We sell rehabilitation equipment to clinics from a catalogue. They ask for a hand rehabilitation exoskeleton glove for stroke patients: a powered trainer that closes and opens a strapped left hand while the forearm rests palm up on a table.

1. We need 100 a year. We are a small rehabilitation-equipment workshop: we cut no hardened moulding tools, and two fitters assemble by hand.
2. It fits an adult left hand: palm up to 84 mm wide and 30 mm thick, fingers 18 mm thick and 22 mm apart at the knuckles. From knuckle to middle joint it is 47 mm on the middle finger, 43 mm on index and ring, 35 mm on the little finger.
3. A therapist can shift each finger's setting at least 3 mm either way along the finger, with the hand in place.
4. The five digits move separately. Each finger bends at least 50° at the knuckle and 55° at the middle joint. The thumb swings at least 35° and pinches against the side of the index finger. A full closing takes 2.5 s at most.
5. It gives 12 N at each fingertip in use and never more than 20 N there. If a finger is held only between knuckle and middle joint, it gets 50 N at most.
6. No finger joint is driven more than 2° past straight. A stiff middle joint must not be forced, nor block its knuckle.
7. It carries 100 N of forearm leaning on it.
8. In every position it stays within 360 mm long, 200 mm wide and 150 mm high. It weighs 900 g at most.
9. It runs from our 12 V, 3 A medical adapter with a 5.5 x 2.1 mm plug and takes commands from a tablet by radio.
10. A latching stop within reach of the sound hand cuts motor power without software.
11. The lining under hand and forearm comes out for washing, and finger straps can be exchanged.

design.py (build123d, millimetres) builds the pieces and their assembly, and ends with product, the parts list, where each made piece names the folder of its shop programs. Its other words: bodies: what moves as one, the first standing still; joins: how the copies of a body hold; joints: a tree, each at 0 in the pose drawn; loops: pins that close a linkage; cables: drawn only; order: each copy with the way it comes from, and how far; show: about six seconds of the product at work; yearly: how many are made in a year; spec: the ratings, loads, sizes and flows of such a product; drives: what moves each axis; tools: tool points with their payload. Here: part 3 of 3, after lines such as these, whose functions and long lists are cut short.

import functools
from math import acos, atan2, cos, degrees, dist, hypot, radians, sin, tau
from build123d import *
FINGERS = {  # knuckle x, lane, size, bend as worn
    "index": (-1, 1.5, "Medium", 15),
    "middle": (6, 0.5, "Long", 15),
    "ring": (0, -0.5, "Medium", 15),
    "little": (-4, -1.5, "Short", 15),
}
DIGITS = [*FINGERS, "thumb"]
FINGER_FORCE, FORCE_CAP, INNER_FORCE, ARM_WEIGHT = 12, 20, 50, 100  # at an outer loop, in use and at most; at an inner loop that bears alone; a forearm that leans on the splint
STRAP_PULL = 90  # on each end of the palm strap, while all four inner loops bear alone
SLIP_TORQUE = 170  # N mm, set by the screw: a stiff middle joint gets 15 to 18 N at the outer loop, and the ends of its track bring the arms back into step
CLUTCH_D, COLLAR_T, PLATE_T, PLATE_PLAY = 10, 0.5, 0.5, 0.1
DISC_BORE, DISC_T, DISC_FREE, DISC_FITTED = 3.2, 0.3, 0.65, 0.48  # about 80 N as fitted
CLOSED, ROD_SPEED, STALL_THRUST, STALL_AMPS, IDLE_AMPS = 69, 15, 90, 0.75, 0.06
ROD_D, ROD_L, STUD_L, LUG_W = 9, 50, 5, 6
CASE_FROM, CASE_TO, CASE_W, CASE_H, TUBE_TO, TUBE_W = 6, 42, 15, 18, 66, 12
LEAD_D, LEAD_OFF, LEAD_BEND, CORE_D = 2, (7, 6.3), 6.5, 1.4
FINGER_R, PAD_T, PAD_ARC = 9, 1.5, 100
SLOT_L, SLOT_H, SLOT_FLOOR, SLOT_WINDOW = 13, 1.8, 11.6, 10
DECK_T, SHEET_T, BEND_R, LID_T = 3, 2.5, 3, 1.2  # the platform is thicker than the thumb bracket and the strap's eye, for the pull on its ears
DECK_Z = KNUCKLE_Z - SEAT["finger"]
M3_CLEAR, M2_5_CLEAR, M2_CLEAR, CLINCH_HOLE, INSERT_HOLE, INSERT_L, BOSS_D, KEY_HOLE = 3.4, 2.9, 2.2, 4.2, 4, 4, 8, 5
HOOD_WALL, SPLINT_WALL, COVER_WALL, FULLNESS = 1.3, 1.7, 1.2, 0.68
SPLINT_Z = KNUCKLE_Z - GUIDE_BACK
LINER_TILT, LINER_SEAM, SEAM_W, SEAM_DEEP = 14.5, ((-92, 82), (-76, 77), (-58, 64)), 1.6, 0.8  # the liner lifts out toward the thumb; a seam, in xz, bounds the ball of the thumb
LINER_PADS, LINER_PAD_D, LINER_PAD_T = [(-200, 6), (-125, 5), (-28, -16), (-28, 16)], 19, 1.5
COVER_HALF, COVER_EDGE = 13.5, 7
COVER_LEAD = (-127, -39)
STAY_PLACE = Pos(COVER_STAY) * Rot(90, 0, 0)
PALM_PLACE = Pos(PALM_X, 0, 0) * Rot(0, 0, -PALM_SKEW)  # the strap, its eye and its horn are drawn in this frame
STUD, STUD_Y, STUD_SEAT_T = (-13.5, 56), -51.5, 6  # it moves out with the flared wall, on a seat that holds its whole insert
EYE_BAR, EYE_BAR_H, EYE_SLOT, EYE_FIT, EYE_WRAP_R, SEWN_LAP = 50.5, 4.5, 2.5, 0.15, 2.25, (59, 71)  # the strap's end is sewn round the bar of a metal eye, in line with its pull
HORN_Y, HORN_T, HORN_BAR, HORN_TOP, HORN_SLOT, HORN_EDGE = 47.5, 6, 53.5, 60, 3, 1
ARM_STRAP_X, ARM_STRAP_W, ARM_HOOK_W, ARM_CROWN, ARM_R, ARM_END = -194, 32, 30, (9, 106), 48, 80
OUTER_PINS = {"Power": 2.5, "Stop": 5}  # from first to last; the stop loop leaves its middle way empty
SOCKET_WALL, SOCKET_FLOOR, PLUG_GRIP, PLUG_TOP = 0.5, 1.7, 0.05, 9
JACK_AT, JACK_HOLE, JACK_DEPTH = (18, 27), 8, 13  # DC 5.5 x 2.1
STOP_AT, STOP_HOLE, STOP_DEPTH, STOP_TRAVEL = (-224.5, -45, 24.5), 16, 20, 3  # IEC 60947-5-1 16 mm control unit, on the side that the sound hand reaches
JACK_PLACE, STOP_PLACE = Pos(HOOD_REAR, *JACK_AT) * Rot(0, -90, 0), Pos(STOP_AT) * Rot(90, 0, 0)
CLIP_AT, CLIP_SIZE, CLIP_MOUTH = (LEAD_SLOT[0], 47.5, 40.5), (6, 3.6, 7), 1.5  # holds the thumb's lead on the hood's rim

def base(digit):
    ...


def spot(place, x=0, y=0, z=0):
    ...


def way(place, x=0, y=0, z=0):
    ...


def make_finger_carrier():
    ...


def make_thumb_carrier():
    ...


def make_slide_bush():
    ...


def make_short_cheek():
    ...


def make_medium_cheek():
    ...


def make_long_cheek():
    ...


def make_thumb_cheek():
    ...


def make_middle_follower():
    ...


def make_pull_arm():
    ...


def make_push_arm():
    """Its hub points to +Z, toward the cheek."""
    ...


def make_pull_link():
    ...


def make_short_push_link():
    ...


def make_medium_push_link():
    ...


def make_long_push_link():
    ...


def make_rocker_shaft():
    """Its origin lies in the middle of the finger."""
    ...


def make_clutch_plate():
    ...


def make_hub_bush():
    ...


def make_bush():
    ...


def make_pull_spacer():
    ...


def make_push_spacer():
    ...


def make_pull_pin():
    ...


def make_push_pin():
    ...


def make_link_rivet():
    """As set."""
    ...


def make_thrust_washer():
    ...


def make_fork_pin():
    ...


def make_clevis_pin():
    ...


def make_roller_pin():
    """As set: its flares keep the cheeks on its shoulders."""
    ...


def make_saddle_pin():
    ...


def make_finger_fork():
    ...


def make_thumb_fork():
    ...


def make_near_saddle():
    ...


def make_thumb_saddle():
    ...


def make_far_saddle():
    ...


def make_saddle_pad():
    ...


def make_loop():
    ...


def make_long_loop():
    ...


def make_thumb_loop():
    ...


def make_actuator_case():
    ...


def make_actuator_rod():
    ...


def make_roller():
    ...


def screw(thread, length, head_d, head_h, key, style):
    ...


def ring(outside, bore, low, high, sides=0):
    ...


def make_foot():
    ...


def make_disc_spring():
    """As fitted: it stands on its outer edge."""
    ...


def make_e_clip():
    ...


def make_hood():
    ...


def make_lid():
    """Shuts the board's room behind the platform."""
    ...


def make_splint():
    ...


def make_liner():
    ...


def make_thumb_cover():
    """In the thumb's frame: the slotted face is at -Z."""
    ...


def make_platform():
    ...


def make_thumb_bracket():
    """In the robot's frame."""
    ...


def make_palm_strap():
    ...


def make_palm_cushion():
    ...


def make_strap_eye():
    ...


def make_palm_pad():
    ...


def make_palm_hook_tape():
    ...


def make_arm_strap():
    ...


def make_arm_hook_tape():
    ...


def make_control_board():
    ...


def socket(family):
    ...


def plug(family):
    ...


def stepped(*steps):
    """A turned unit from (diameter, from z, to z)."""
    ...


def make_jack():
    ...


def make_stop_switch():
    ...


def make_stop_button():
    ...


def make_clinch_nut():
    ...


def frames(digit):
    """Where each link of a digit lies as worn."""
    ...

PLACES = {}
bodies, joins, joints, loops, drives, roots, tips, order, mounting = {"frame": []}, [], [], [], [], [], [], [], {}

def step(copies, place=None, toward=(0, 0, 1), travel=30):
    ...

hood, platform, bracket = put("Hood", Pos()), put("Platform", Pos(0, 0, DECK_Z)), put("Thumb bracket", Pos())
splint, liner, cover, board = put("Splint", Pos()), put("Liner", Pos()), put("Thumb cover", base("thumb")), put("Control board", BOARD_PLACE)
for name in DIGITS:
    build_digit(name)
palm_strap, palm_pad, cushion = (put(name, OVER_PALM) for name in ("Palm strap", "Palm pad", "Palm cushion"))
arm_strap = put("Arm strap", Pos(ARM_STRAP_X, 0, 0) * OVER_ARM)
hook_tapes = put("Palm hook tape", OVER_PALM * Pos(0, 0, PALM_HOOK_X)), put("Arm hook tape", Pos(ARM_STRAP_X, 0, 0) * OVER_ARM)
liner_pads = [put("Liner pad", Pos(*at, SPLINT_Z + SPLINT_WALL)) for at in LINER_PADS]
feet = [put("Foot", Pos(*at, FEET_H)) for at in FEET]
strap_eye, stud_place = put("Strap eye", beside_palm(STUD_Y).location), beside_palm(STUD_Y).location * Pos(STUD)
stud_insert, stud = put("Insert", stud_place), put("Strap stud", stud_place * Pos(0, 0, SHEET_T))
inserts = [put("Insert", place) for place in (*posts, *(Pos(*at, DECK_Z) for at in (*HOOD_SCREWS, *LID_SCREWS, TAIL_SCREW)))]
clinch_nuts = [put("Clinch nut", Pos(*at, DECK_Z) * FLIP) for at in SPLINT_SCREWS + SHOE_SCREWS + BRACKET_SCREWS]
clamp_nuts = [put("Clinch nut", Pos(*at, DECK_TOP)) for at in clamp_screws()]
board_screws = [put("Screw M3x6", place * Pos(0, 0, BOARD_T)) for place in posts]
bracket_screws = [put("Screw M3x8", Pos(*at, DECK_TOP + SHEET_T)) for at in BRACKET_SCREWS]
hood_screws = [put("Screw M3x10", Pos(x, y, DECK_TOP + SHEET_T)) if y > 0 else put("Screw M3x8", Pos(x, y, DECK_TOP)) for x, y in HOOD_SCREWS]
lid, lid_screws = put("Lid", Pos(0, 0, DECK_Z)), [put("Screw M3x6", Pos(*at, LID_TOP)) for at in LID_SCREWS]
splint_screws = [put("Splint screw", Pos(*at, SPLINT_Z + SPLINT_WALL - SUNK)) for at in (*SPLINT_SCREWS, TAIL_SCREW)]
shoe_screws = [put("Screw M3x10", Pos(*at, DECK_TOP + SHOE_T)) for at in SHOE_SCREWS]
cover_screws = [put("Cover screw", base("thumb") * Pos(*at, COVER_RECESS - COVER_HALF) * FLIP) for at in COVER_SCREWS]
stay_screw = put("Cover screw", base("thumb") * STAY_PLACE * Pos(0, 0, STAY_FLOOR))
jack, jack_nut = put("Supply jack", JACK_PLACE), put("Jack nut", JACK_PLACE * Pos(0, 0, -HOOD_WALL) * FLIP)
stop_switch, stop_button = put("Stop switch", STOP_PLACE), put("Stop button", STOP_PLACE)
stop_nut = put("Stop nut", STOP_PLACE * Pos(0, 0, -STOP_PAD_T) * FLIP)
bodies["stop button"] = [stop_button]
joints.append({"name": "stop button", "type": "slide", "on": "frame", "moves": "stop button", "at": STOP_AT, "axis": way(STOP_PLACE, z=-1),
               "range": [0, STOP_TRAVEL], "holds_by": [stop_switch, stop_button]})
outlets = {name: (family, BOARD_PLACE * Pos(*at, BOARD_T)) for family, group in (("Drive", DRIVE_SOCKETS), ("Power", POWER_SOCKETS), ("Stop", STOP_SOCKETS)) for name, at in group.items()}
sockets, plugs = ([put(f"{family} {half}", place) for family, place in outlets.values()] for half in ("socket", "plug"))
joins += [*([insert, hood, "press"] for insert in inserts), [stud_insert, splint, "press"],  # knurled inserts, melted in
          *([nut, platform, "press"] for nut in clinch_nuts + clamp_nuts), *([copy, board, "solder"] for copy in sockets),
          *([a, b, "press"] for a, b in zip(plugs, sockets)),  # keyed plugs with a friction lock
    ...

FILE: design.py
# The fork's stud, the clutch screws and every screw that goes into aluminium get medium threadlocker; the fingers' clamp screws run dry in steel nuts
order += [
    {"group": "thumb unit", "steps": [{"put": [bracket]}, *mounting["thumb"]]},
    {"group": "hand unit", "steps": [{"put": [platform]}, step(clinch_nuts, toward=(0, 0, -1)), step(clamp_nuts), *(s for finger in FINGERS for s in mounting[finger]),
                                     step("@thumb unit"), step(bracket_screws)]},
    {"group": "board", "steps": [{"put": [board]}, step(sockets)]},
    {"group": "splint", "steps": [{"put": [splint]}, step(stud_insert, stud_place)]},
    {"put": [hood]}, step(feet, toward=(0, 0, -1)), step(inserts), step("@board", travel=40), step(board_screws),
    step(jack, JACK_PLACE), step(jack_nut, JACK_PLACE, (0, 0, -1), 14), step([stop_switch, stop_button], STOP_PLACE), step(stop_nut, STOP_PLACE, (0, 0, -1), 22),
    step("@hand unit", travel=70), step(hood_screws), step(plugs), step(lid), step(lid_screws),
    step(cover, base("thumb"), (0, -1, 0), 50), step(cover_screws, base("thumb"), (0, 0, -1)), step(stay_screw, base("thumb") * STAY_PLACE),
    step("@splint", travel=70), step(splint_screws), step(shoe_screws), step(liner_pads), step(liner, Rot(-LINER_TILT, 0, 0), travel=60), *mounting["soft"],
    step(strap_eye, stud_place), step(stud, stud_place), {"put": [palm_strap], "in_place": "threaded"}, step(palm_pad), {"put": [arm_strap], "in_place": "threaded"},
    *({"put": [tape], "in_place": "threaded"} for tape in (*hook_tapes, cushion)),
]


def lead(digit):
    """From the rear of an actuator, in a slack arch, down into its plug."""
    case, (x, y, z) = frames(digit)["case"], spot(outlets[digit][1], z=PLUG_TOP)
    start = [f"{digit} actuator case", spot(case, CASE_FROM, *LEAD_OFF), way(case, x=-1)]
    end = ["frame", (x, y, z), (0, 0, -1)]
    if digit == "thumb":
        thumb = base(digit)
        via = [(spot(thumb, *COVER_LEAD, COVER_HALF), way(thumb, z=1)), ((x + 8, 63, CLIP_AT[2] + 1), (-0.8, -1, -0.25)), (CLIP_AT, (0, -1, 0)), ((x, 31, DECK_Z - 2), (0, -1, -0.6))]
    else:
        (_, lane, low), r = start[1], LEAD_BEND
        shift = y - lane
        run = ((2 * r) ** 2 - shift ** 2) ** 0.5
        via = [((x + run + r, lane, low), (-1, 0, 0)), ((x + run, lane, low + r), (0, 0, 1)), ((x + run / 2, lane + shift / 2, low + 2 * r), (-run, shift, 0)), ((x, y, low + r), (0, 0, -1))]
    return [start, *(["frame", *point] for point in via), end]


def pair(place, depth, tags, outlet):
    """Two cores from the tags of a panel part to their plug."""
    (x, y, z), half = spot(outlets[outlet][1], z=PLUG_TOP), OUTER_PINS[outlets[outlet][0]] / 2
    return [{"d": CORE_D, "finish": colour, "through": [["frame", spot(place, *(side * tag for tag in tags), -depth), way(place, z=-1)], ["frame", (x - 6, y + side * half, z + 6), (1, 0, 0)],
                                                     ["frame", (x, y + side * half, z), (0, 0, -1)]]}
            for side, colour in ((1, "red plastic"), (-1, "black plastic"))]


# Rails: 12 V 3 A from a medical adapter by the jack, the 2-way J1 and a 3 A fuse; the motor rail (12 V, 1.6 A with all five at their limits) runs from the fuse
# through the 3-way J2 and the normally closed stop switch; 3.3 V 1 A from the converter U2 feeds the radio controller U1 and the potentiometers.
# Index, middle, ring, little and thumb motor (0.75 A stalled): bridges U3 to U7 (3.7 A peak), sockets J3 to J7, two cores of each lead. Each bridge
# holds its motor to the current of THRUST by itself, whatever U1 asks, and mirrors that current, filtered, to ADC1 of U1, which works beside the radio.
# The input that opens a finger also lowers its bridge's reference, to the current of OPENING_THRUST.
# The other three cores bring the actuator's potentiometer to the rail-to-rail converter U8. If U1 hangs, the watchdog U9 resets it and the bridges
# coast. No brakes, no fan.
cables = [*({"d": LEAD_D, "finish": "black rubber", "through": lead(digit)} for digit in DIGITS),
          *pair(JACK_PLACE, JACK_DEPTH, (0, 2), "supply"), *pair(STOP_PLACE, STOP_DEPTH, (-1.5, 0), "stop")]


def gesture(closed, seconds):
    """Each digit to that share of its range."""
    spans = {joint["name"]: joint["range"] for joint in joints if joint["name"].endswith("actuator")}
    return {"move": {name: low + (high - low) * share for (name, (low, high)), share in zip(spans.items(), closed)}, "seconds": seconds}


def copies(piece, shape):
    return [place * shape for place in PLACES[piece]]


if __name__ == "__main__":
    assembly = Compound(children=[
        *copies("Hood", make_hood()),  # Hood
        *copies("Splint", make_splint()),  # Splint
        *copies("Thumb cover", make_thumb_cover()),  # Thumb cover
        *copies("Lid", make_lid()),  # Lid
        *copies("Liner", make_liner()),  # Liner
        *copies("Palm strap", make_palm_strap()),  # Palm strap
        *copies("Palm pad", make_palm_pad()),  # Palm pad
        *copies("Palm cushion", make_palm_cushion()),  # Palm cushion
        *copies("Strap eye", make_strap_eye()),  # Strap eye
        *copies("Palm hook tape", make_palm_hook_tape()),  # Palm hook tape
        *copies("Arm strap", make_arm_strap()),  # Arm strap
        *copies("Arm hook tape", make_arm_hook_tape()),  # Arm hook tape
        *copies("Platform", make_platform()),  # Platform
        *copies("Thumb bracket", make_thumb_bracket()),  # Thumb bracket
        *copies("Finger carrier", make_finger_carrier()),  # Finger carrier
        *copies("Thumb carrier", make_thumb_carrier()),  # Thumb carrier
        *copies("Slide bush", make_slide_bush()),  # Slide bush
        *copies("Short cheek", make_short_cheek()),  # Short cheek
        *copies("Medium cheek", make_medium_cheek()),  # Medium cheek
        *copies("Long cheek", make_long_cheek()),  # Long cheek
        *copies("Thumb cheek", make_thumb_cheek()),  # Thumb cheek
        *copies("Middle follower", make_middle_follower()),  # Middle follower
        *copies("Rocker shaft", make_rocker_shaft()),  # Rocker shaft
        *copies("Pull arm", make_pull_arm()),  # Pull arm
        *copies("Push arm", make_push_arm()),  # Push arm
        *copies("Clutch plate", make_clutch_plate()),  # Clutch plate
        *copies("Pull link", make_pull_link()),  # Pull link
        *copies("Short push link", make_short_push_link()),  # Short push link
        *copies("Medium push link", make_medium_push_link()),  # Medium push link
        *copies("Long push link", make_long_push_link()),  # Long push link
        *copies("Hub bush", make_hub_bush()),  # Hub bush

        *copies("Bush", make_bush()),  # Bush
        *copies("Pull spacer", make_pull_spacer()),  # Pull spacer
        *copies("Push spacer", make_push_spacer()),  # Push spacer
        *copies("Thrust washer", make_thrust_washer()),  # Thrust washer
        *copies("Roller pin", make_roller_pin()),  # Roller pin
        *copies("Saddle pin", make_saddle_pin()),  # Saddle pin
        *copies("Pull pin", make_pull_pin()),  # Pull pin
        *copies("Push pin", make_push_pin()),  # Push pin
        *copies("Link rivet", make_link_rivet()),  # Link rivet
        *copies("Fork pin", make_fork_pin()),  # Fork pin
        *copies("Clevis pin", make_clevis_pin()),  # Clevis pin
        *copies("Finger fork", make_finger_fork()),  # Finger fork
        *copies("Thumb fork", make_thumb_fork()),  # Thumb fork
        *copies("Near saddle", make_near_saddle()),  # Near saddle
        *copies("Far saddle", make_far_saddle()),  # Far saddle
        *copies("Thumb saddle", make_thumb_saddle()),  # Thumb saddle
        *copies("Saddle pad", make_saddle_pad()),  # Saddle pad
        *copies("Loop", make_loop()),  # Loop
        *copies("Long loop", make_long_loop()),  # Long loop
        *copies("Thumb loop", make_thumb_loop()),  # Thumb loop
        *copies("Control board", make_control_board()),  # Control board
        *copies("Actuator case", make_actuator_case()),  # Actuator case
        *copies("Actuator rod", make_actuator_rod()),  # Actuator rod
        *copies("Roller", make_roller()),  # Roller
        *copies("E-clip", make_e_clip()),  # E-clip
        *copies("Disc spring", make_disc_spring()),  # Disc spring
        *copies("Clutch screw", screw(3, 4, 6, 0.8, 2, "low")),  # Clutch screw
        *copies("Slide screw", screw(3, 8, 6, 0.8, 2, "low")),  # Slide screw
        *copies("Clinch nut", make_clinch_nut()),  # Clinch nut
        *copies("Stop switch", make_stop_switch()),  # Stop switch
        *copies("Stop button", make_stop_button()),  # Stop button
        *copies("Stop nut", ring(19, STOP_HOLE, 0, 3, 6)),  # Stop nut
        *copies("Supply jack", make_jack()),  # Supply jack
        *copies("Jack nut", ring(13, JACK_HOLE, 0, 4, 6)),  # Jack nut
        *copies("Drive socket", socket("Drive")),  # Drive socket
        *copies("Drive plug", plug("Drive")),  # Drive plug
        *copies("Power socket", socket("Power")),  # Power socket
        *copies("Power plug", plug("Power")),  # Power plug
        *copies("Stop socket", socket("Stop")),  # Stop socket
        *copies("Stop plug", plug("Stop")),  # Stop plug
        *copies("Insert", ring(INSERT_HOLE, 3, -INSERT_L, 0)),  # Insert
        *copies("Screw M3x6", screw(3, 6, 5.7, 1.65, 2, "button")),  # Screw M3x6
        *copies("Screw M3x8", screw(3, 8, 5.7, 1.65, 2, "button")),  # Screw M3x8
        *copies("Screw M3x10", screw(3, 10, 5.7, 1.65, 2, "button")),  # Screw M3x10
        *copies("Splint screw", screw(3, 10, 6.72, 1.86, 2, "countersunk")),  # Splint screw
        *copies("Cover screw", screw(2.5, 4, 4.7, 1.4, 1.5, "button")),  # Cover screw
        *copies("Strap stud", screw(3, 6, 5.6, 2.4, 3, "pan")),  # Strap stud
        *copies("Saddle screw", screw(2, 5, 4, 1.6, 2, "pan")),  # Saddle screw
        *copies("Liner pad", stepped((LINER_PAD_D, 0, LINER_PAD_T))),  # Liner pad
        *copies("Foot", make_foot()),  # Foot
    ])


def thread(male, d, pitch, start, end):
    return {"threads": [{"male": male, "d": d, "pitch": pitch, "from": start, "to": end}]}


BRONZE, BLACK = "#94785c paint", "black anodised"
MADE = {
    ("PA12", BRONZE): ["Hood", "Lid", "Splint", "Thumb cover"],
    ("PA12", "black plastic"): ["Near saddle", "Far saddle", "Thumb saddle"],
    ("aluminium 5052-H32", BLACK): ["Thumb bracket"],
    ("aluminium 7075-T6", BLACK): ["Finger carrier", "Thumb carrier", "Middle follower"],
    ("aluminium 6061-T6", BLACK): ["Platform", "Strap eye", "Short cheek", "Medium cheek", "Long cheek", "Thumb cheek", "Push arm",
                                   "Pull link", "Short push link", "Medium push link", "Long push link", "Finger fork", "Thumb fork"],
    ("stainless steel 303", "stainless steel"): ["Saddle pin", "Pull pin", "Push pin", "Rocker shaft", "Fork pin", "Clevis pin", "Slide bush"],
    ("stainless steel 304", "stainless steel"): ["Roller pin", "Clutch plate", "Link rivet"],
    ("phosphor bronze", "bronze"): ["Pull arm"],
    ("acetal (POM)", "black plastic"): ["Hub bush", "Bush", "Pull spacer", "Push spacer", "Thrust washer"],
    ("foam", "#8e9094 foam"): ["Liner"],
    ("foam", "black foam"): ["Saddle pad", "Palm cushion"],
    ("fabric", "#f5cc28 fabric"): ["Loop", "Long loop", "Thumb loop"],
    ("fabric", "#45454f fabric"): ["Palm strap", "Arm strap", "Palm hook tape", "Arm hook tape"],
    ("fabric", "#adadaa fabric"): ["Palm pad"],
    ("FR4", "green"): ["Control board"],
}
ACTUATOR = f"micro linear actuator 12 V, 30 mm, {ROD_SPEED} mm/s, rated 60 N at 0.5 A, stalls at {STALL_THRUST} N and {STALL_AMPS} A, with potentiometer"
STOP = "latching mushroom stop switch 16 mm, normally closed, 30 V 5 A"
BOUGHT = {
    "Actuator case": {"bought": ACTUATOR, "finish": "black plastic", "grams": 27},
    "Actuator rod": {"bought": ACTUATOR, "finish": "aluminium", "grams": 7, **thread(True, 3, 0.5, [0, 0, 0], [STUD_L, 0, 0])},
    "Roller": {"bought": "ball bearing 684ZZ 4x9x4", "finish": "steel", "material": "bearing steel 100Cr6", "grams": 1},
    "E-clip": {"bought": "DIN6799 2.3", "flexible": True},
    "Disc spring": {"bought": f"disc spring {CLUTCH_D}x{DISC_BORE}x{DISC_T}, free height {DISC_FREE}", "finish": "stainless steel", "material": "stainless spring steel 301", "flexible": True},
    "Clutch screw": {"bought": "ultra-low head screw M3x4, head 6 x 0.8", "finish": "stainless steel", "material": "stainless steel 304", **thread(True, 3, 0.5, [0, 0, 0], [0, 0, -4])},
    "Slide screw": {"bought": "ultra-low head screw M3x8, head 6 x 0.8", "finish": "stainless steel", "material": "stainless steel 304", **thread(True, 3, 0.5, [0, 0, 0], [0, 0, -8])},
    "Screw M3x6": {"bought": "ISO7380 M3x6", "finish": "stainless steel"},
    "Screw M3x8": {"bought": "ISO7380 M3x8", "finish": "stainless steel"},
    "Screw M3x10": {"bought": "ISO7380 M3x10", "finish": "stainless steel"},
    "Splint screw": {"bought": "ISO10642 M3x10", "finish": "stainless steel"},
    "Cover screw": {"bought": "ISO7380 M2.5x4", "finish": "stainless steel"},
    "Strap stud": {"bought": "ISO7045 M3x6", "finish": "chrome"},
    "Saddle screw": {"bought": "ISO7045 M2x5"},
    "Liner pad": {"bought": "self-adhesive hook and loop coins 19 mm, a mated pair", "finish": "black fabric", "material": "fabric", "grams": 0.2},
    "Foot": {"bought": "FOOT 10x3"},
    "Insert": {"bought": "INSERT M3x4"},
    "Clinch nut": {"bought": "CLINCH M3"},
    "Supply jack": {"bought": "JACK 5.5x2.1"},
    "Jack nut": {"bought": "ISO4035 M8x1"},
    "Stop switch": {"bought": STOP, "finish": "yellow plastic", "grams": 7, **thread(True, STOP_HOLE, 1, [0, 0, 0], [0, 0, -10])},
    "Stop button": {"bought": STOP, "finish": "red plastic", "grams": 3},
    "Stop nut": {"bought": "panel nut M16x1", "finish": "black plastic", "grams": 0.5, **thread(False, STOP_HOLE, 1, [0, 0, 0], [0, 0, 3])},
    "Drive socket": {"bought": "JST B5B-PH-K header 2 A", "finish": "white plastic", "grams": 0.3},
    "Drive plug": {"bought": "JST PHR-5 plug 2 A", "finish": "white plastic", "grams": 0.2},
    "Power socket": {"bought": "JST B2B-XH-A header 3 A", "finish": "white plastic", "grams": 0.3},
    "Power plug": {"bought": "JST XHP-2 plug 3 A", "finish": "white plastic", "grams": 0.2},
    "Stop socket": {"bought": "JST B3B-XH-A header 3 A", "finish": "white plastic", "grams": 0.4},
    "Stop plug": {"bought": "JST XHP-3 plug 3 A", "finish": "white plastic", "grams": 0.25},
}

SET = {name: {"set": True} for name in ("Link rivet", "Roller pin")}

product = {
    "name": "Hand rehabilitation exoskeleton, left hand",
    "yearly": 100,
    "pieces": {name: {"folder": name.lower().replace(" ", "_"), "material": material, "finish": finish} | SET.get(name, {}) for (material, finish), names in MADE.items() for name in names} | BOUGHT,
    "bodies": bodies,
    "joins": joins,
    "joints": joints,
    "loops": loops,
    "drives": drives,
    "tools": [{"on": saddle, "at": spot(place), "payload_kg": round(FINGER_FORCE / 9.81, 1)} for saddle, place in tips],
    "cables": cables,
    "order": order,
    "show": [gesture((0, 0, 0, 0, 1), 1), gesture((0.5, 0, 0, 0, 0.65), 1.2), gesture((1, 1, 1, 1, 0.47), 2), gesture((0, 0, 0, 0, 0), 2)],
    "spec": {"grams": 700, "volts": 12, "watts": 36,
             "loads": [*({"on": saddle, "newtons": FORCE_CAP, "way": way(place, y=-1), "at": spot(place, y=-FINGER_R - PAD_T)} for saddle, place in tips),
                       *({"on": saddle, "newtons": INNER_FORCE, "way": way(place, y=side), "at": spot(place, y=-depth)}  # opening and closing; the little finger's lever is the shortest
                         for saddle, place in roots[-1:] for side, depth in ((1, SLOT_FLOOR), (-1, FINGER_R + PAD_T))),
                       {"joint": "little rocker", "newton_metres": SLIP_TORQUE / 1000},
                       {"on": strap_eye, "newtons": STRAP_PULL, "way": [0, 0, 1], "at": spot(PALM_PLACE, 0, STUD_Y - SHEET_T / 2, EYE_BAR)},
                       {"on": splint, "newtons": STRAP_PULL, "way": [0, 0, 1], "at": spot(PALM_PLACE, 0, HORN_Y + HORN_T / 2, HORN_BAR)},
                       {"on": splint, "newtons": len(FINGERS) * FORCE_CAP, "way": [0, 0, -1], "at": [-20, 0, SPLINT_Z + SPLINT_WALL]},  # the back of the hand, while all fingers are opened
                       {"on": splint, "newtons": ARM_WEIGHT, "way": [0, 0, -1], "at": [ARM_STRAP_X, 0, SPLINT_Z + SPLINT_WALL]}]},
}
